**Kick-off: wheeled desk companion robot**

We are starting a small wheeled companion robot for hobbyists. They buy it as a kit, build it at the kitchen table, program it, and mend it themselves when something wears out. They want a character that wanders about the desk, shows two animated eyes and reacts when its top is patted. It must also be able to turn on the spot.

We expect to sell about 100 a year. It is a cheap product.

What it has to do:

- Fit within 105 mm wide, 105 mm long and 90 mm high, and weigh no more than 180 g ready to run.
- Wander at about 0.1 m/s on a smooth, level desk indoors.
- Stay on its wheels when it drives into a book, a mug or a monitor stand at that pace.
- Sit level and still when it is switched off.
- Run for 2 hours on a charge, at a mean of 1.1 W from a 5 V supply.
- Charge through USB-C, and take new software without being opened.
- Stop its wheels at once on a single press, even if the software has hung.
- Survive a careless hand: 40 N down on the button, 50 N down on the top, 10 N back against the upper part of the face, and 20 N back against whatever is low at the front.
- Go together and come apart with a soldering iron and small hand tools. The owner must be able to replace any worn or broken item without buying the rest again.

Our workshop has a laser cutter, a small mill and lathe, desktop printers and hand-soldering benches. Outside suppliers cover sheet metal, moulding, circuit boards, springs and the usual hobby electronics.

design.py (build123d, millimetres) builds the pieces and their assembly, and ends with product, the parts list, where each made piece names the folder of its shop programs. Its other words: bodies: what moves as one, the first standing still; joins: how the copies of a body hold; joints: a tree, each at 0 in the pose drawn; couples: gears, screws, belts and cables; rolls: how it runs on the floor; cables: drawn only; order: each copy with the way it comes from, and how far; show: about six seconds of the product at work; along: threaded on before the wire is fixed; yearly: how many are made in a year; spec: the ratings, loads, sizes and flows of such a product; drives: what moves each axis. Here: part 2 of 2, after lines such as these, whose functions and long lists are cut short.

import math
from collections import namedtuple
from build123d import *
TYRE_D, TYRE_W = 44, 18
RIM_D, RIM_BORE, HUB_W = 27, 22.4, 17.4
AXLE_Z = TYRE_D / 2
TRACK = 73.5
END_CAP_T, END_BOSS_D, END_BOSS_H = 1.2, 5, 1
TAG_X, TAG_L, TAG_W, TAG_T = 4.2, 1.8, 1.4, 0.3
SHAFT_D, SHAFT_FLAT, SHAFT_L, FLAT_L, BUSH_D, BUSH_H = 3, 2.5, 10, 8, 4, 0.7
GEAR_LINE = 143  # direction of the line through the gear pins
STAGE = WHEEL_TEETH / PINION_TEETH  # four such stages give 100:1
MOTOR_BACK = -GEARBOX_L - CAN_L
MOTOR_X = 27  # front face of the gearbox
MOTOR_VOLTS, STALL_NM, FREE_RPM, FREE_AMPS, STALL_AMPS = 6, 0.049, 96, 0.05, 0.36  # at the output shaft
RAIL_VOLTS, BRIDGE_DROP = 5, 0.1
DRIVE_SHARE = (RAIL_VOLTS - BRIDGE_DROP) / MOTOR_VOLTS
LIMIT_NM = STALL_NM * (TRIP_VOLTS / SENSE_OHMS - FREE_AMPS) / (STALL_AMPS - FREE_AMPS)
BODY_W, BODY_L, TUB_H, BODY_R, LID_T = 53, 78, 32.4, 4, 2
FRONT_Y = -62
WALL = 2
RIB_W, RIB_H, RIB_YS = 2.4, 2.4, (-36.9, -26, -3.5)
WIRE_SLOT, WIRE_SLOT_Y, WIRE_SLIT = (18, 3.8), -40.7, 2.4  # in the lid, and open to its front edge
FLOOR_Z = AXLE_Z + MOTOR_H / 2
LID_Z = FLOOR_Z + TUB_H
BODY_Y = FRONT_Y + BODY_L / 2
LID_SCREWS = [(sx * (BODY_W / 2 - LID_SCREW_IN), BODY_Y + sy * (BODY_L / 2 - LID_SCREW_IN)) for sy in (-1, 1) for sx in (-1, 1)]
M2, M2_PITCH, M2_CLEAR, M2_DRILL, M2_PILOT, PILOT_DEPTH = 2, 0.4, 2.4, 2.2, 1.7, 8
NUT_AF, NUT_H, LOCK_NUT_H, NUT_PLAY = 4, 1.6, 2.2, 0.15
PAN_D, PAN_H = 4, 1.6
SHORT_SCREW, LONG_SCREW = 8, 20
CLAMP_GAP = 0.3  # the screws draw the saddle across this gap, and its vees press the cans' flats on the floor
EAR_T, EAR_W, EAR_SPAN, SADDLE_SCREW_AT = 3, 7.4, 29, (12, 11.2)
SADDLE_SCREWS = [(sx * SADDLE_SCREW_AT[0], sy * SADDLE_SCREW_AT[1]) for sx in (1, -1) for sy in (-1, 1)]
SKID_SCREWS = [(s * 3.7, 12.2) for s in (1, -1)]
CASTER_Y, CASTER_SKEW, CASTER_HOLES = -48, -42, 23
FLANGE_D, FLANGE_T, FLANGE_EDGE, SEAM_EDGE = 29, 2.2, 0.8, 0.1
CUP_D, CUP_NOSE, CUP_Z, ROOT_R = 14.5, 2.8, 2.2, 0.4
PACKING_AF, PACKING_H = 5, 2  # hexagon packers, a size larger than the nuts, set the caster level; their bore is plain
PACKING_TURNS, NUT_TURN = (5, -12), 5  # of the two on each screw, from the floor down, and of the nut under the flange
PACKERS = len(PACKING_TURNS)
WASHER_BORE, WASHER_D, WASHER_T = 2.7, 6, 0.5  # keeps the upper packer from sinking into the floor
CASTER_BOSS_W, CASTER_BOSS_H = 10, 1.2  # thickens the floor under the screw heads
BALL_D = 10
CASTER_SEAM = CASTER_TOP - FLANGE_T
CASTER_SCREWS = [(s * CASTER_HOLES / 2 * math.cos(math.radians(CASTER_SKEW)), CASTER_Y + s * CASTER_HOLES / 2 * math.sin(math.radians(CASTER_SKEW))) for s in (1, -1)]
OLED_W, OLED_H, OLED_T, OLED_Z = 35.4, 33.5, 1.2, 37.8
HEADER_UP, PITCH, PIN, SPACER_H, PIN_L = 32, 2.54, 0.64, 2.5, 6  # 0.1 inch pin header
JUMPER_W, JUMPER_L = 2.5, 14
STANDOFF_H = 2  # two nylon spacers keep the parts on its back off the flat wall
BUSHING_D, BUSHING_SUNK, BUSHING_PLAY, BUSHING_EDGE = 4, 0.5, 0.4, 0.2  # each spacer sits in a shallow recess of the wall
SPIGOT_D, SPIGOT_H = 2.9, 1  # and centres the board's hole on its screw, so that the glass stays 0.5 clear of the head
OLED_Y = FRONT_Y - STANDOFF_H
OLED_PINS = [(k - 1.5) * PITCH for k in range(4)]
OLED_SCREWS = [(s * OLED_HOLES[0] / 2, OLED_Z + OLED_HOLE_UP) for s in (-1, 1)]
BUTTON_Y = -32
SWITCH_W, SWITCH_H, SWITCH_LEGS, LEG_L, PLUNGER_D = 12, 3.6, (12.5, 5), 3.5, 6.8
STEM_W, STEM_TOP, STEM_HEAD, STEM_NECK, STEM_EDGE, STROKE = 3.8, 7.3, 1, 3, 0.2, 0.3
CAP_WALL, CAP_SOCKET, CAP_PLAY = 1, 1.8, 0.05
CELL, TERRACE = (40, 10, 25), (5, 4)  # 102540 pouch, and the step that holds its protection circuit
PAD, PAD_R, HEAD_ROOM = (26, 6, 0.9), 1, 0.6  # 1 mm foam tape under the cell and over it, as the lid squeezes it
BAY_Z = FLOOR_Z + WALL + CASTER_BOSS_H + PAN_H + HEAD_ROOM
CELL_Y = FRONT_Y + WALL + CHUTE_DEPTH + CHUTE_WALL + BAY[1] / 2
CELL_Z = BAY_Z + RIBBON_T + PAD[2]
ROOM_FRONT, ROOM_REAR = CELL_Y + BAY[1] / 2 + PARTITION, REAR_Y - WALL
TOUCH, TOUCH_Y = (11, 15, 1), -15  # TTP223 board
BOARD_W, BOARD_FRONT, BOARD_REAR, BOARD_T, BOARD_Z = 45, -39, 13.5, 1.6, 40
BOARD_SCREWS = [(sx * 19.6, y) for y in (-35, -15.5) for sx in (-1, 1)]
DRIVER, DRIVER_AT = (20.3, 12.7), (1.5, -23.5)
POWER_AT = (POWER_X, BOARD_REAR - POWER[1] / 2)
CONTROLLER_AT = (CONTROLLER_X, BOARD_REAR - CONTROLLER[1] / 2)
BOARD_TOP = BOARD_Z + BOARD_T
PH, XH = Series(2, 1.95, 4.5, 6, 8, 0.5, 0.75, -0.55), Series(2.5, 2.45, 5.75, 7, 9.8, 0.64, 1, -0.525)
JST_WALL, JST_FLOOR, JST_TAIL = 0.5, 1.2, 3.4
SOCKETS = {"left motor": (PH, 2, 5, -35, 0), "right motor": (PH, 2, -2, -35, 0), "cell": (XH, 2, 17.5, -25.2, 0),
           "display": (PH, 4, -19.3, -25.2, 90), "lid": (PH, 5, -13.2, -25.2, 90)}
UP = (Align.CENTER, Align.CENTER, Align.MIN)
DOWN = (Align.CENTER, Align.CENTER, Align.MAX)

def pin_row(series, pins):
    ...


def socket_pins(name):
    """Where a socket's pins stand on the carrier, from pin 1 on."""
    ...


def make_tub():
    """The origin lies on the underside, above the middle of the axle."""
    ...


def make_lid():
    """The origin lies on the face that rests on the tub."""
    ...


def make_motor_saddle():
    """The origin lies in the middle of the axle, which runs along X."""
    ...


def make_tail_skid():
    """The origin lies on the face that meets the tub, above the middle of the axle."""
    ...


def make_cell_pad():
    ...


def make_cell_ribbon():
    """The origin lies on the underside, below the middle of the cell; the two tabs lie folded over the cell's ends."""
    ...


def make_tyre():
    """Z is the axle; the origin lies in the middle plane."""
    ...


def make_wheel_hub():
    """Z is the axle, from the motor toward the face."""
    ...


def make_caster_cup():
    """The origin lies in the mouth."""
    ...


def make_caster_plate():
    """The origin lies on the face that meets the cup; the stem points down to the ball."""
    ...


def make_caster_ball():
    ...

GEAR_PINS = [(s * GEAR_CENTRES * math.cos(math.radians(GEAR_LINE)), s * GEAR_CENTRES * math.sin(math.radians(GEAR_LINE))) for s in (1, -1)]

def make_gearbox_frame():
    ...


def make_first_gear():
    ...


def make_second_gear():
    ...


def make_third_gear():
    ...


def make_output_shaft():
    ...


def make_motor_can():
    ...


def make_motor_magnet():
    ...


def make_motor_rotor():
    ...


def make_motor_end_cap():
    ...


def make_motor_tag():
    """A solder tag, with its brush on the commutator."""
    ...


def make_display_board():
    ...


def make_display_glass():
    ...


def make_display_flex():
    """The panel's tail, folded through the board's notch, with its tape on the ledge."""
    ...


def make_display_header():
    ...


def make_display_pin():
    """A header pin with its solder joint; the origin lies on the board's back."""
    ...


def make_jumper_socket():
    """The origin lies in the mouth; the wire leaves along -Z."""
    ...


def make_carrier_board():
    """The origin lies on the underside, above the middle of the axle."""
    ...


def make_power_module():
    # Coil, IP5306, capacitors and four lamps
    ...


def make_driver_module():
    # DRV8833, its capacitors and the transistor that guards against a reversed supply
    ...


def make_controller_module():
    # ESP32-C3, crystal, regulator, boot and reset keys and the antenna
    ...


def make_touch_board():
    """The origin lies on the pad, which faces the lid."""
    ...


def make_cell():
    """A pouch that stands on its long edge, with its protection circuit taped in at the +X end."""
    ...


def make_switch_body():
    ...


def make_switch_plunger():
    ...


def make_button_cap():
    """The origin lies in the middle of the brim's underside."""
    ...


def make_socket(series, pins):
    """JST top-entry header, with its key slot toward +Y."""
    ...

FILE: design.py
def make_plug(series, pins):
    """JST crimp housing, about its socket's origin."""
    width = (pins - 1) * series.pitch + 2 * series.end
    with BuildPart() as plug:
        with Locations((0, series.offset, JST_FLOOR)):
            Box(width - 2 * JST_WALL + 0.02, series.depth - 2 * JST_WALL + 0.02, series.mated - JST_FLOOR, align=UP)
            with Locations((0, series.depth / 2 - JST_WALL, 1.2)):
                Box(width - 4.2, 2 * JST_WALL, series.height - 1, align=UP)
        with Locations((0, series.offset, series.mated)):
            Box(width, series.depth, 1, align=DOWN)
        with Locations(*[(x, 0, JST_FLOOR) for x in pin_row(series, pins)]):
            Box(series.pin, series.pin, 4.2, align=UP, mode=Mode.SUBTRACT)
        with Locations(*[(x, 0, series.mated) for x in pin_row(series, pins)]):
            Box(0.8 * series.pitch, 0.8 * series.pitch, 1.5, align=DOWN, mode=Mode.SUBTRACT)
    return plug.part


# ---------------------------------------------------------------- Fasteners (bought)
def screw_shank(length):
    with BuildPart() as shank:
        Cylinder(M2 / 2, length, align=DOWN)
        chamfer(shank.edges().group_by(Axis.Z)[0], 0.24)
    return shank.part


def pan_screw(length, head_d=PAN_D, head_h=PAN_H):
    shank = screw_shank(length)
    with BuildPart() as screw:
        Cylinder(head_d / 2, head_h, align=UP)
        fillet(screw.edges().group_by(Axis.Z)[-1], 0.65 * head_h)
        with Locations((0, 0, head_h)):
            Box(2, 0.5, 0.9, align=DOWN, mode=Mode.SUBTRACT)
            Box(0.5, 2, 0.9, align=DOWN, mode=Mode.SUBTRACT)
        add(shank)
    return screw.part


def make_case_screw():
    return pan_screw(SHORT_SCREW, 3.6, 1.5)


def make_caster_screw():
    return pan_screw(LONG_SCREW)


def make_display_screw():
    shank = screw_shank(SHORT_SCREW)
    with BuildPart() as screw:
        Cylinder(1.9, 2, align=UP)
        chamfer(screw.edges().group_by(Axis.Z)[-1], 0.2)
        with BuildSketch(Plane.XY.offset(2)):
            RegularPolygon(0.75, 6, major_radius=False)
        extrude(amount=-1.1, mode=Mode.SUBTRACT)
        add(shank)
    return screw.part


def hexagon(bore, across_flats, height):
    corner = across_flats / math.sqrt(3) + 0.04
    with BuildPart() as nut:
        Cylinder(corner, height, align=UP)
        chamfer(nut.edges().filter_by(GeomType.CIRCLE), across_flats / 13)
        with BuildSketch():
            RegularPolygon(across_flats / 2, 6, major_radius=False)
            Circle(bore / 2, mode=Mode.SUBTRACT)
        extrude(amount=height, mode=Mode.INTERSECT)
    return nut.part


def make_nut():
    return hexagon(M2, NUT_AF, NUT_H)


def make_hex_packer():
    return hexagon(M2_DRILL, PACKING_AF, PACKING_H)


def make_packing_washer():
    with BuildPart() as washer:
        Cylinder(WASHER_D / 2, WASHER_T, align=UP)
        Hole(WASHER_BORE / 2)
    return washer.part


def make_display_spacer():
    """A nylon shoulder washer; the origin lies on the shoulder, and the spigot points along +Z."""
    with BuildPart() as spacer:
        Cylinder(BUSHING_D / 2, STANDOFF_H + BUSHING_SUNK, align=DOWN)
        Cylinder(SPIGOT_D / 2, SPIGOT_H, align=UP)
        chamfer(spacer.edges().group_by(Axis.Z)[-1] + spacer.edges().group_by(Axis.Z)[0], BUSHING_EDGE)
        Hole(M2_DRILL / 2)
    return spacer.part


def make_lock_nut():
    plain = make_nut()
    with BuildPart() as nut:
        add(plain)
        with Locations((0, 0, NUT_H)):
            Cone(1.9, 1.6, LOCK_NUT_H - NUT_H, align=UP)
            Cylinder(M2 / 2, LOCK_NUT_H, align=UP, mode=Mode.SUBTRACT)
    return nut.part


# ---------------------------------------------------------------- Places
SIDES = {"left": 1, "right": -1}


def on_axle(side, x):
    """A frame on the axle, x from the middle, with Z outward and Y up."""
    return Location(Plane((side * x, 0, AXLE_Z), x_dir=(0, side, 0), z_dir=(side, 0, 0)))


MOTORS = [on_axle(s, MOTOR_X) for s in SIDES.values()]
IN_MESH = Rot(0, 0, GEAR_LINE)
HUBS = [on_axle(s, (TRACK - HUB_W) / 2) * IN_MESH for s in SIDES.values()]
FACE = Location(Plane((0, OLED_Y, OLED_Z), x_dir=(1, 0, 0), z_dir=(0, -1, 0)))
SWITCH = Pos(0, BUTTON_Y, LID_Z + LID_T)
CASTER = Pos(0, CASTER_Y, 0) * Rot(0, 0, CASTER_SKEW)


def socket_places(*kind):
    return [Pos(x, y, BOARD_TOP) * Rot(0, 0, turn) for series, pins, x, y, turn in SOCKETS.values() if (series, pins) == kind]


if __name__ == "__main__":
    tyre, hub, pad = make_tyre(), make_wheel_hub(), make_cell_pad()
    frame, can, magnet, rotor, end_cap, tag = make_gearbox_frame(), make_motor_can(), make_motor_magnet(), make_motor_rotor(), make_motor_end_cap(), make_motor_tag()
    first, second, third, shaft = make_first_gear(), make_second_gear(), make_third_gear(), make_output_shaft()
    case_screw, caster_screw, display_screw = make_case_screw(), make_caster_screw(), make_display_screw()
    nut, lock_nut, packer = make_nut(), make_lock_nut(), make_hex_packer()
    washer, spacer = make_packing_washer(), make_display_spacer()
    display_pin, jumper = make_display_pin(), make_jumper_socket()
    sockets, plugs = {n: make_socket(PH, n) for n in (2, 4, 5)}, {n: make_plug(PH, n) for n in (2, 4, 5)}
    assembly = Compound(children=[
        Pos(0, 0, FLOOR_Z) * make_tub(),  # Tub-1
        Pos(0, 0, LID_Z) * make_lid(),  # Lid-1
        Pos(0, 0, AXLE_Z) * make_motor_saddle(),  # Motor saddle-1
        Pos(0, 0, FLOOR_Z) * make_tail_skid(),  # Tail skid-1
        *[place * hub for place in HUBS],  # Wheel hub
        *[on_axle(s, TRACK / 2) * tyre for s in SIDES.values()],  # Tyre
        CASTER * Pos(0, 0, CUP_Z) * make_caster_cup(),  # Caster cup-1
        CASTER * Pos(0, 0, CASTER_SEAM) * make_caster_plate(),  # Caster plate-1
        CASTER * Pos(0, 0, BALL_D / 2) * make_caster_ball(),  # Caster ball-1
        *[m * frame for m in MOTORS],  # Gearbox frame
        *[m * can for m in MOTORS],  # Motor can
        *[m * Rot(0, 0, a) * magnet for m in MOTORS for a in (0, 180)],  # Motor magnet
        *[m * end_cap for m in MOTORS],  # Motor end cap
        *[m * Rot(0, 0, a) * tag for m in MOTORS for a in (0, 180)],  # Motor tag
        *[m * IN_MESH * rotor for m in MOTORS],  # Motor rotor
        *[m * Pos(*GEAR_PINS[0]) * IN_MESH * first for m in MOTORS],  # First gear
        *[m * IN_MESH * second for m in MOTORS],  # Second gear
        *[m * Pos(*GEAR_PINS[1]) * IN_MESH * third for m in MOTORS],  # Third gear
        *[m * IN_MESH * shaft for m in MOTORS],  # Output shaft
        FACE * make_display_board(),  # Display board-1
        FACE * make_display_glass(),  # Display glass-1
        FACE * make_display_flex(),  # Display flex-1
        FACE * make_display_header(),  # Display header-1
        *[FACE * Pos(x, HEADER_UP) * display_pin for x in OLED_PINS],  # Display pin
        *[FACE * Pos(x, HEADER_UP, -SPACER_H) * jumper for x in OLED_PINS],  # Jumper socket
        SWITCH * make_switch_body(),  # Switch body-1
        SWITCH * make_switch_plunger(),  # Switch plunger-1
        SWITCH * Pos(0, 0, STEM_TOP - CAP_SOCKET) * make_button_cap(),  # Button cap-1
        Pos(0, TOUCH_Y, LID_Z) * make_touch_board(),  # Touch board-1
        Pos(0, CELL_Y, BAY_Z) * make_cell_ribbon(),  # Cell ribbon-1
        *[Pos(0, CELL_Y, z) * pad for z in (CELL_Z - PAD[2], CELL_Z + CELL[2])],  # Cell pad
        Pos(0, CELL_Y, CELL_Z) * make_cell(),  # Cell-1
        Pos(0, 0, BOARD_Z) * make_carrier_board(),  # Carrier board-1
        Pos(*POWER_AT, BOARD_TOP) * make_power_module(),  # Power module-1
        Pos(*CONTROLLER_AT, BOARD_TOP) * make_controller_module(),  # Controller module-1
        Pos(*DRIVER_AT, BOARD_TOP) * make_driver_module(),  # Driver module-1
        *[place * sockets[2] for place in socket_places(PH, 2)],  # Two-pin socket
        *[place * sockets[4] for place in socket_places(PH, 4)],  # Four-pin socket
        *[place * sockets[5] for place in socket_places(PH, 5)],  # Five-pin socket
        *[place * make_socket(XH, 2) for place in socket_places(XH, 2)],  # Power socket
        *[place * plugs[2] for place in socket_places(PH, 2)],  # Two-pin plug
        *[place * plugs[4] for place in socket_places(PH, 4)],  # Four-pin plug
        *[place * plugs[5] for place in socket_places(PH, 5)],  # Five-pin plug
        *[place * make_plug(XH, 2) for place in socket_places(XH, 2)],  # Power plug
        *[Pos(x, y, LID_Z + LID_T) * case_screw for x, y in LID_SCREWS],  # Case screw
        *[Pos(x, y, BOARD_TOP) * case_screw for x, y in BOARD_SCREWS],  # Case screw
        *[Pos(x, y, FLOOR_Z - CLAMP_GAP - EAR_T) * Rot(180, 0, 0) * case_screw for x, y in SADDLE_SCREWS],  # Case screw
        *[Pos(x, y, FLOOR_Z - EAR_T) * Rot(180, 0, 0) * case_screw for x, y in SKID_SCREWS],  # Case screw
        *[Pos(x, y, FLOOR_Z + WALL + CASTER_BOSS_H) * caster_screw for x, y in CASTER_SCREWS],  # Caster screw
        *[Pos(x, y, FLOOR_Z - WASHER_T) * washer for x, y in CASTER_SCREWS],  # Packing washer
        *[Pos(x, y, FLOOR_Z - WASHER_T - k * PACKING_H) * Rot(0, 0, a) * packer for k, a in enumerate(PACKING_TURNS, 1) for x, y in CASTER_SCREWS],  # Hex packer
        *[Pos(x, y, CASTER_SEAM - FLANGE_T - NUT_H) * Rot(0, 0, NUT_TURN) * nut for x, y in CASTER_SCREWS],  # Nut
        *[Pos(x, OLED_Y, z) * Rot(90, 0, 0) * spacer for x, z in OLED_SCREWS],  # Display spacer
        *[Pos(x, OLED_Y - OLED_T, z) * Rot(90, 0, 0) * display_screw for x, z in OLED_SCREWS],  # Display screw
        *[Pos(x, FRONT_Y + WALL, z) * Rot(-90, 0, 0) * Rot(0, 0, 30) * lock_nut for x, z in OLED_SCREWS],  # Lock nut
    ])


# ---------------------------------------------------------------- Leads
# Hot-melt glue over the soldered ends on the motors, the switch and the touch board takes the pull; it is not drawn
THIN, CELL_WIRE, JUMPER_WIRE = 0.9, 1.5, 1.4  # 28 AWG, 22 AWG, and ribbon jumper wire
CRIMP_DEPTH = 1
PLUG_Z = BOARD_TOP + PH.mated - CRIMP_DEPTH


def lead(d, colour, corners, reach=None):
    """A wire along straight runs, bent at each corner as widely as the runs and its reach allow."""
    corners, reach = [Vector(c) for c in corners], reach or 4 * d
    runs = [b - a for a, b in zip(corners, corners[1:])]
    room = [run.length / (1 if k in (0, len(runs) - 1) else 2) for k, run in enumerate(runs)]
    way = [(corners[0], runs[0])]
    for k, corner in enumerate(corners[1:-1]):
        t = min(reach, room[k], room[k + 1])
        way += [(corner - runs[k].normalized() * t, runs[k]), (corner + runs[k + 1].normalized() * t, runs[k + 1])]
    way.append((corners[-1], runs[-1]))
    way = [w for w, before in zip(way, [None, *way]) if before is None or (w[0] - before[0]).length > 0.2]
    return {"d": d, "finish": colour + " plastic", "through": [["body", list(p), list(along.normalized())] for p, along in way]}


def into_plug(name, k, z):
    """The last two corners of a lead: above its cavity at the height z, and in it."""
    x, y = socket_pins(name)[k]
    return [(x, y, z), (x, y, BOARD_TOP + SOCKETS[name][0].mated - CRIMP_DEPTH)]


def motor_lead(name, k):
    """From a tag, up through the floor, forward under the carrier and round its front edge; the rear tag's lead lies on top."""
    side = SIDES[name]
    x = side * (MOTOR_X + MOTOR_BACK - END_CAP_T - TAG_L + 0.7)
    rear = (k == 0) == (side > 0)
    y, z = (TAG_X, FLOOR_Z + WALL + 4.9) if rear else (-TAG_X, FLOOR_Z + WALL + 3.6)
    lane, gap, over = socket_pins(name + " motor")[k][0], (ROOM_FRONT + BOARD_FRONT) / 2, PLUG_Z + 4
    return lead(THIN, ("red", "black")[k], [(x, y, AXLE_Z + TAG_W / 2), (x, y, z), (x, -17, z), (lane, -30, z), (lane, gap, z), (lane, gap, over),
                                            *into_plug(name + " motor", k, over)])


def cell_lead(k):
    """Plus and minus, side by side through the partition's notch."""
    y, z = CELL_Y + CELL[1] / 2 - TERRACE[1], LID_Z - RIB_H - CELL_WIRE
    return lead(CELL_WIRE, ("red", "black")[k], [(socket_pins("cell")[k][0], y, z), *into_plug("cell", k, z)])


def lid_lead(k):
    """Two wires from the switch and three from the touch board share one plug; their loop lets the lid be held aside."""
    z, out, turn, back = PLUG_Z + 3.4, 4.5 + 1.1 * k, 5 + 1.1 * k, -2.4 - 1.1 * k
    if k < 2:
        x, y = -SWITCH_LEGS[0] / 2, BUTTON_Y + (0.5 - k) * SWITCH_LEGS[1]
        start = [(x, y, LID_Z + LID_T - LEG_L + 0.3), (out, y, z + 3), (out, -23, z)]
    else:
        x, y = (k - 3) * PITCH, TOUCH_Y + 1.5 - TOUCH[1] / 2
        start = [(x, y, LID_Z - TOUCH[2] - 0.8), (x, y + 2, z + 2), (out, -11, z + 1.6), (out, -4, z)]
    loop = [(out, turn, z), (back, turn, z), (back, socket_pins("lid")[k][1], z)]
    return lead(THIN, ("white", "white", "black", "blue", "red")[k], [*start, *loop, *into_plug("lid", k, z)])


def display_lead(k):
    """The supply pair arches over the lid before it drops through the slot; clock and data drop at once."""
    x, y, z = OLED_PINS[k], OLED_Y + SPACER_H + JUMPER_L, OLED_Z + HEADER_UP
    plug_x, plug_y = socket_pins("display")[k]
    way, lane, under = WIRE_SLOT_Y + (0.8, -0.8)[k % 2], plug_x + (0.8, -0.8)[k % 2], LID_Z - (5.2, 3.6)[k // 2]
    above = [[(x, y + 3.5, z), (-1.5, -40.5, 74.5), (6, -39.6, 75.3), (12.9, -39.8, 71), (12.6, way, 64.6), (5, way, 61), (-2, way, under)],
             [(x, y + 2.5, z), (0, -42, 75.3), (7, -41.2, 76.3), (13.8, -41.4, 71), (13.4, way, 64.6), (5, way, 61), (-2, way, under)],
             [(x, y + 6, z), (-3, way, 63), (-7.5, way, under)],
             [(x, y + 5, z), (-0.6, way, 63), (-5, way, under)]][k]
    return lead(JUMPER_WIRE, ("red", "#c98f78", "green", "yellow")[k],
                [(x, y - 1, z), *above, (lane, way, under), (lane, plug_y, under), (plug_x, plug_y, PLUG_Z)], reach=6)


# ---------------------------------------------------------------- Product
GEAR_MOTOR = f"N20 gear motor {MOTOR_VOLTS} V, {STALL_AMPS} A stalled, 100:1 spur gearbox"
DISPLAY = "OLED display module 1.3 inch 128 x 64, I2C, 3.3 V"
WHEEL = f"N20 wheel {TYRE_D} x {TYRE_W}, rubber tyre on a hub with a {SHAFT_D} mm D-bore"
BALL_CASTER = f"mini ball castor, {BALL_D} mm steel ball, flange {FLANGE_D} with two holes {CASTER_HOLES} apart"
TACTILE = "tactile switch 12 x 12 x 7.3, 50 mA"
BLACK, RED = "#2e2e30 plastic", "#d0102a plastic"
TRAIN = ["Output shaft", "Third gear", "Second gear", "First gear", "Motor rotor"]
DISPLAY_PARTS = ["Display board-1", "Display glass-1", "Display flex-1", "Display header-1", *[f"Display pin-{k}" for k in (1, 2, 3, 4)]]
CONNECTORS = ["Two-pin {}-1", "Two-pin {}-2", "Power {}-1", "Four-pin {}-1", "Five-pin {}-1"]
PIN_COUNTS = {"Two": 2, "Four": 4, "Five": 5}
SOLDERED = ["Power module-1", "Controller module-1", "Driver module-1", *[c.format("socket") for c in CONNECTORS]]
ABOVE, BELOW = [0, 0, 1], [0, 0, -1]


def copies(name, count, after=0):
    return [f"{name}-{after + k + 1}" for k in range(count)]


def motor_parts(n):
    return [f"{part}-{n}" for part in ("Gearbox frame", "Motor can", "Motor end cap", *TRAIN)] + [f"{part}-{k}" for part in ("Motor magnet", "Motor tag") for k in (2 * n - 1, 2 * n)]


def train_joints(name, n):
    """The wheel's hinge, and one for each gear and the rotor behind it."""
    pins = {"wheel": (0, 0), "third gear": GEAR_PINS[1], "second gear": (0, 0), "first gear": GEAR_PINS[0], "rotor": (0, 0)}
    return [{"name": f"{name} {part}", "type": "hinge", "on": "body", "moves": f"{name} {part}", "at": list((MOTORS[n - 1] * Pos(*pin)).position), "axis": [1, 0, 0]} for part, pin in pins.items()]


def train_couples(name, n):
    joints = [j["name"] for j in train_joints(name, n)]
    return [{"follows": joints[k + 1], "drive": joints[k], "ratio": -STAGE, "between": [f"{TRAIN[k + 1]}-{n}", f"{TRAIN[k]}-{n}"], "unit": True} for k in range(4)]


NUMBERED = list(zip(SIDES, (1, 2)))
LID_FIXINGS, BOARD_FIXINGS, SADDLE_FIXINGS = (copies("Case screw", 4, after) for after in (0, 4, 8))
PACKING = [copies("Packing washer", 2), *[copies("Hex packer", 2, 2 * k) for k in range(PACKERS)]]  # in pairs, from the floor down

product = {
    "name": "Wheeled desk companion robot",
    "yearly": 100,
    "pieces": {
        "Tub": {"folder": "tub", "material": "PETG", "finish": BLACK},
        "Lid": {"folder": "lid", "material": "PETG", "finish": BLACK},
        "Motor saddle": {"folder": "motor_saddle", "material": "PETG", "finish": "black plastic"},
        "Tail skid": {"folder": "tail_skid", "material": "PETG", "finish": "black plastic"},
        "Cell pad": {"folder": "cell_pad", "material": "foam", "finish": "grey foam"},
        "Cell ribbon": {"bought": "nylon ribbon 6 x 0.2, cut 105 long", "material": "PA6", "finish": "white plastic", "grams": 0.15},
        "Carrier board": {"folder": "carrier_board", "material": "FR4", "finish": "green plastic"},
        "Wheel hub": {"bought": WHEEL, "material": "ABS", "finish": "white plastic", "grams": 4.7},
        "Tyre": {"bought": WHEEL, "material": "rubber NR", "finish": "black rubber", "grams": 10.3},
        "Caster cup": {"bought": BALL_CASTER, "material": "acetal (POM)", "finish": RED, "grams": 3.5},
        "Caster plate": {"bought": BALL_CASTER, "material": "acetal (POM)", "finish": RED, "grams": 3.3},
        "Caster ball": {"bought": BALL_CASTER, "material": "steel", "finish": "steel", "grams": 4.1},
        "Gearbox frame": {"bought": GEAR_MOTOR, "material": "brass", "finish": "brass", "grams": 2.4},
        "Motor can": {"bought": GEAR_MOTOR, "material": "steel", "finish": "zinc steel", "grams": 2.5},
        "Motor magnet": {"bought": GEAR_MOTOR, "material": "ferrite", "finish": "blackened steel", "grams": 0.6},
        "Motor end cap": {"bought": GEAR_MOTOR, "material": "PA6", "finish": "black plastic", "grams": 0.2},
        "Motor tag": {"bought": GEAR_MOTOR, "material": "brass", "finish": "tin", "grams": 0.02},
        "Motor rotor": {"bought": GEAR_MOTOR, "material": "steel", "finish": "copper", "grams": 2.3},
        "First gear": {"bought": GEAR_MOTOR, "material": "steel", "finish": "steel", "grams": 0.2},
        "Second gear": {"bought": GEAR_MOTOR, "material": "steel", "finish": "steel", "grams": 0.15},
        "Third gear": {"bought": GEAR_MOTOR, "material": "steel", "finish": "steel", "grams": 0.2},
        "Output shaft": {"bought": GEAR_MOTOR, "material": "steel", "finish": "steel", "grams": 0.8},
        "Display board": {"bought": DISPLAY, "material": "FR4", "finish": "#0a6c9c plastic", "grams": 3},
        "Display glass": {"bought": DISPLAY, "material": "glass", "finish": "#0c0c10 plastic", "grams": 3},
        "Display flex": {"bought": DISPLAY, "material": "polyimide", "finish": "#33302a plastic", "grams": 0.1},
        "Display header": {"bought": DISPLAY, "material": "PA6", "finish": "black plastic", "grams": 0.1},
        "Display pin": {"bought": DISPLAY, "material": "brass", "finish": "tin", "grams": 0.05},
        "Jumper socket": {"bought": "single jumper socket 2.54 mm with crimp contact", "material": "PA6", "finish": "black plastic", "grams": 0.15},
        "Switch body": {"bought": TACTILE, "material": "PA6", "finish": "black plastic", "grams": 0.9},
        "Switch plunger": {"bought": TACTILE, "material": "PA6", "finish": "black plastic", "grams": 0.15},
        "Button cap": {"bought": "round snap-on cap A24 for 12 x 12 x 7.3 tactile switches", "material": "ABS", "finish": "#f5c82a plastic", "grams": 0.4},
        "Touch board": {"bought": "TTP223 capacitive touch sensor module 3.3 V", "material": "FR4", "finish": "#b02020 plastic", "grams": 0.6},
        "Cell": {"bought": "high-rate LiPo cell 102540, 3.7 V 1000 mAh, charge 3 A at most, with protection circuit and its own NTC thermistor cut-off", "material": "aluminium laminate", "finish": "aluminium", "grams": 20},
        "Power module": {"bought": "IP5306 USB-C power module with key input: lithium charger 4.2 V 2.1 A, boost converter 5 V 2 A", "material": "FR4", "finish": "#1c4f9c plastic", "grams": 4.4},
        "Controller module": {"bought": "ESP32-C3 Super Mini controller module 5 V", "material": "FR4", "finish": "#20242c plastic", "grams": 3},
        "Driver module": {"bought": "DRV8833 dual motor driver module with sleep and sense pins, 2.7 to 10.8 V, 1.2 A", "material": "FR4", "finish": "#1f7a3c plastic", "grams": 1.8},
        "Power socket": {"bought": "JST B2B-XH-A header, 3 A", "material": "PA6", "finish": "#e8e2d0 plastic", "grams": 0.25},
        "Power plug": {"bought": "JST XHP-2 plug with crimp contacts, 3 A", "material": "PA6", "finish": "white plastic", "grams": 0.25},
        **{f"{word}-pin socket": {"bought": f"JST B{n}B-PH-K header, 2 A", "material": "PA6", "finish": "#e8e2d0 plastic", "grams": 0.06 * n} for word, n in PIN_COUNTS.items()},
        **{f"{word}-pin plug": {"bought": f"JST PHR-{n} plug with crimp contacts, 2 A", "material": "PA6", "finish": "white plastic", "grams": 0.06 * n} for word, n in PIN_COUNTS.items()},
        "Case screw": {"bought": "thread-forming pan head screw for plastics 2 x 8", "material": "steel", "finish": "zinc steel", "grams": 0.25,
                       "threads": [{"male": True, "d": M2, "pitch": -M2_PITCH, "from": [0, 0, 0], "to": [0, 0, -SHORT_SCREW]}]},
        # The caster's nuts go on with threadlocker, which is no join of its own here
        "Caster screw": {"bought": "ISO7045 M2x20", "finish": "zinc steel"},
        "Display screw": {"bought": "ISO4762 M2x8", "finish": "steel"},
        "Nut": {"bought": "ISO4032 M2", "finish": "zinc steel"},
        "Hex packer": {"bought": "hexagon spacer for M2, 5 across flats, 2 long, plain bore 2.2", "material": "steel", "finish": "zinc steel", "grams": 0.27},
        "Packing washer": {"bought": "ISO7089 M2.5", "finish": "zinc steel"},
        "Display spacer": {"bought": "nylon shoulder washer for M2, flange 4 x 2.5, spigot 2.9 x 1", "material": "PA6", "finish": "black plastic", "grams": 0.03},
        "Lock nut": {"bought": "ISO10511 M2", "finish": "zinc steel"},
    },
    "bodies": {
        "body": ["Tub-1"],
        **{f"{name} wheel": [f"Output shaft-{n}", f"Wheel hub-{n}", f"Tyre-{n}"] for name, n in NUMBERED},
        **{f"{name} {part.lower()}": [f"{part}-{n}"] for name, n in NUMBERED for part in TRAIN[1:4]},
        **{f"{name} rotor": [f"Motor rotor-{n}"] for name, n in NUMBERED},
        "ball": ["Caster ball-1"],
        "button": ["Switch plunger-1", "Button cap-1"],
    },
    "joins": [
        *[[f"Wheel hub-{n}", f"Output shaft-{n}", "press"] for n in (1, 2)],
        *[["Motor saddle-1", f"Motor can-{n}", "clamp"] for n in (1, 2)],
        ["Button cap-1", "Switch plunger-1", "snap"],
        ["Switch body-1", "Lid-1", "glue"],
        # The touch board and the foam pads are held by adhesive film; the upper pad keeps its liner toward the lid.
        # The lower pad is no wider than the ribbon, so it can't stick to the tub; a 5 mm square of removable tape holds the ribbon there
        ["Touch board-1", "Lid-1", "glue"],
        ["Cell pad-1", "Cell ribbon-1", "glue"],
        ["Cell ribbon-1", "Tub-1", "glue"],
        *[[pad_copy, "Cell-1", "glue"] for pad_copy in copies("Cell pad", 2)],
        # Every joint on the carrier, the motors, the switch and the touch board is made with lead-free solder (SAC305)
        *[[part, "Carrier board-1", "solder"] for part in SOLDERED],
        # Plugs and jumper sockets hold by their sprung contacts and friction locks, and pull off by hand
        *[[c.format("plug"), c.format("socket"), "press"] for c in CONNECTORS],
        *[[f"Jumper socket-{k}", f"Display pin-{k}", "press"] for k in (1, 2, 3, 4)],
    ],
    "joints": [
        *[joint for name, n in NUMBERED for joint in train_joints(name, n)],
        # The ball turns without end about every axis
        {"name": "caster", "type": "ball", "on": "body", "moves": "ball", "at": [0, CASTER_Y, BALL_D / 2], "axis": [1, 0, 0], "range": [-180, 180]},
        {"name": "button", "type": "slide", "on": "body", "moves": "button", "at": list(SWITCH.position), "axis": BELOW, "range": [0, STROKE]},
    ],
    "couples": [couple for name, n in NUMBERED for couple in train_couples(name, n)],
    # On the 5 V rail the 6 V motors run at 78 rpm (0.18 m/s) and would stall at 40 mN m; the driver holds each to 0.11 A, which is 10 mN m.
    "drives": [{"joint": f"{name} wheel", "by": [f"Motor can-{n}", f"Motor rotor-{n}"], "rated": round(LIMIT_NM, 4),
                "peak": round(LIMIT_NM, 4), "speed": round(6 * FREE_RPM * DRIVE_SHARE)} for name, n in NUMBERED],
    "rolls": {"along": [0, -1, 0], "wheels": [*[[f"{name} wheel", f"Tyre-{n}"] for name, n in NUMBERED], ["caster.turn", "Caster ball-1"]]},
    # Rails
    #   USB 5 V: the power module's own port, from a 2 A adapter. The module charges the cell at 2.1 A to 4.2 V, and stops when it is full;
    #     the cell's own circuit cuts off on over- and undervoltage, on a short, and by its thermistor when it is too hot or too cold to charge.
    #   3.7 V: the protected cell, 0.9 A out and 2.1 A in, through the cell lead (22 AWG, JST XH, 3 A) to the power module.
    #   5 V: the power module's boost output, 2 A; it feeds the driver module (0.22 A with both motors stalled) and, through a diode,
    #     the controller (0.35 A at most). A lead in the controller's own port so feeds the controller and never the motors.
    #   3.3 V: the controller's regulator, 30 mA used outside it; it feeds the display and the touch board.
    # Loads and inputs
    #   Left motor: bridge B (from GPIO0 and GPIO1), left motor lead, 0.11 A of the driver's 1.2 A.
    #   Right motor: bridge A (from GPIO4 and GPIO3), right motor lead, likewise. The driver brakes by shorting; no encoders.
    #   Driver's sleep pin: held low by 47k until GPIO5 lifts it through 4k7; GPIO7 reads it. None of the driver's pins is on a GPIO that
    #     leaves reset with a pull-up, so the wheels stand still at power-on, in the bootloader and without firmware.
    #   Charging lead: GPIO6 sees its 5 V through a divider, and the controller leaves the driver asleep while it is in.
    #   Display: 3.3 V, ground, SCK on GPIO9 and SDA on GPIO8 with 4k7 pull-ups, four jumper wires.
    #   Touch board: 3.3 V, ground and its output on GPIO10, lid lead.
    #   Button: the power module's key input to ground, lid lead. One press starts the 5 V rail, and two cut it. Any press also
    #     pulls the sleep pin low through a diode, which cuts the drives at once; the controller sees it and leaves them off.
    #   The power module switches off after 32 s under 45 mA; to stay on at rest, the controller runs its radio for a moment every 20 s.
    "cables": [
        *[motor_lead(name, k) for name in SIDES for k in (0, 1)],
        *[cell_lead(k) for k in (0, 1)],
        *[lid_lead(k) for k in (0, 1, 2, 3, 4)],
        *[display_lead(k) for k in (0, 1, 2, 3)],
    ],
    "order": [
        {"put": ["Tub-1"]},
        {"group": "drive", "steps": [{"put": ["Motor saddle-1"]}, *[{"put": motor_parts(n), "from": ABOVE, "travel": 15} for n in (1, 2)]]},
        {"put": ["@drive"], "from": BELOW, "travel": 15},
        {"put": SADDLE_FIXINGS, "from": BELOW, "travel": 20},
        {"put": ["Tail skid-1"], "from": BELOW, "travel": 20},
        {"put": copies("Case screw", 2, 12), "from": BELOW, "travel": 20},
        *[{"put": [f"Wheel hub-{n}", f"Tyre-{n}"], "from": [SIDES[name], 0, 0], "travel": 12} for name, n in NUMBERED],
        {"put": copies("Caster screw", 2), "from": ABOVE, "travel": 52},
        *[{"put": pair, "from": BELOW, "travel": 20} for pair in PACKING],
        {"put": ["Caster cup-1", "Caster plate-1", "Caster ball-1"], "from": BELOW, "travel": 15},
        {"put": copies("Nut", 2), "from": BELOW, "travel": 20},
        {"put": copies("Lock nut", 2), "from": ABOVE, "travel": 25},
        {"group": "face", "steps": [{"put": DISPLAY_PARTS}, {"put": copies("Display spacer", 2), "from": [0, 1, 0], "travel": 6}]},
        {"put": ["@face"], "from": [0, -1, 0], "travel": 12},
        {"put": copies("Display screw", 2), "from": [0, -1, 0], "travel": 12},
        {"group": "carrier", "steps": [{"put": ["Carrier board-1"]}, {"put": SOLDERED, "from": ABOVE, "travel": 10}]},
        {"put": ["@carrier"], "path": [[0, 0, 0.2], [0, -1.5, 0], [0, 0, 26]]},
        {"put": BOARD_FIXINGS, "from": ABOVE, "travel": 28},
        {"group": "cell", "steps": [{"put": ["Cell-1"]}, {"put": ["Cell pad-1"], "from": BELOW, "travel": 6}, {"put": ["Cell pad-2"], "from": ABOVE, "travel": 6},
                                    {"put": ["Cell ribbon-1"], "path": [[0, 0, -0.2], [0, -12, 0]]}]},
        {"put": ["@cell"], "from": ABOVE, "travel": 42},
        {"put": ["Two-pin plug-1", "Two-pin plug-2", "Four-pin plug-1"], "from": ABOVE, "travel": 20},
        *[{"put": [socket], "path": [[0, 7, 0], [0, 0, 8]]} for socket in copies("Jumper socket", 4)],
        # The lid is finished on the bench with its lead soldered on, and is held beside the tub while that lead and then the cell are plugged in
        {"group": "lid", "steps": [{"put": ["Lid-1"]}, {"put": ["Switch body-1", "Switch plunger-1"], "from": ABOVE, "travel": 8},
                                   {"put": ["Button cap-1"], "from": ABOVE, "travel": 6}, {"put": ["Touch board-1"], "from": BELOW, "travel": 6}]},
        {"put": ["Five-pin plug-1"], "from": ABOVE, "travel": 20},
        {"put": ["Power plug-1"], "from": ABOVE, "travel": 20},
        {"put": ["@lid"], "path": [[0, 0, 4.6], [0, 25, 0], [0, 0, 15]]},
        {"put": LID_FIXINGS, "from": ABOVE, "travel": 12},
    ],
    "show": [
        {"move": {"button": STROKE}, "seconds": 0.3},
        {"move": {"button": 0}, "light": True, "seconds": 0.3},
        {"move": {"roll": 140}, "seconds": 1.8},
        {"move": {"roll": 115}, "seconds": 0.5},
        {"move": {"roll": 140}, "seconds": 0.5},
        {"move": {"roll": 115}, "seconds": 0.5},
        {"move": {"roll": 140}, "seconds": 0.5},
        {"move": {"roll": 0}, "seconds": 1.8},
    ],
    # The watts are the mean while it drives, 2.9 at the peak. The loads are a hand's: on the button, on the lid, on the face and against the caster.
    "spec": {"grams": 148, "volts": RAIL_VOLTS, "watts": 1.1, "run_hours": 2,
             "loads": [{"on": "Button cap-1", "newtons": 40, "way": BELOW},
                       {"on": "Lid-1", "newtons": 50, "way": BELOW, "at": [0, BODY_Y + 10, LID_Z + LID_T]},
                       {"on": "Display board-1", "newtons": 10, "way": [0, 1, 0], "at": [0, OLED_Y - OLED_T, OLED_Z + HEADER_UP - 3]},
                       {"on": "Caster cup-1", "newtons": 20, "way": [0, 1, 0], "at": [0, CASTER_Y - CUP_D / 2, BALL_D / 2]}]},
}
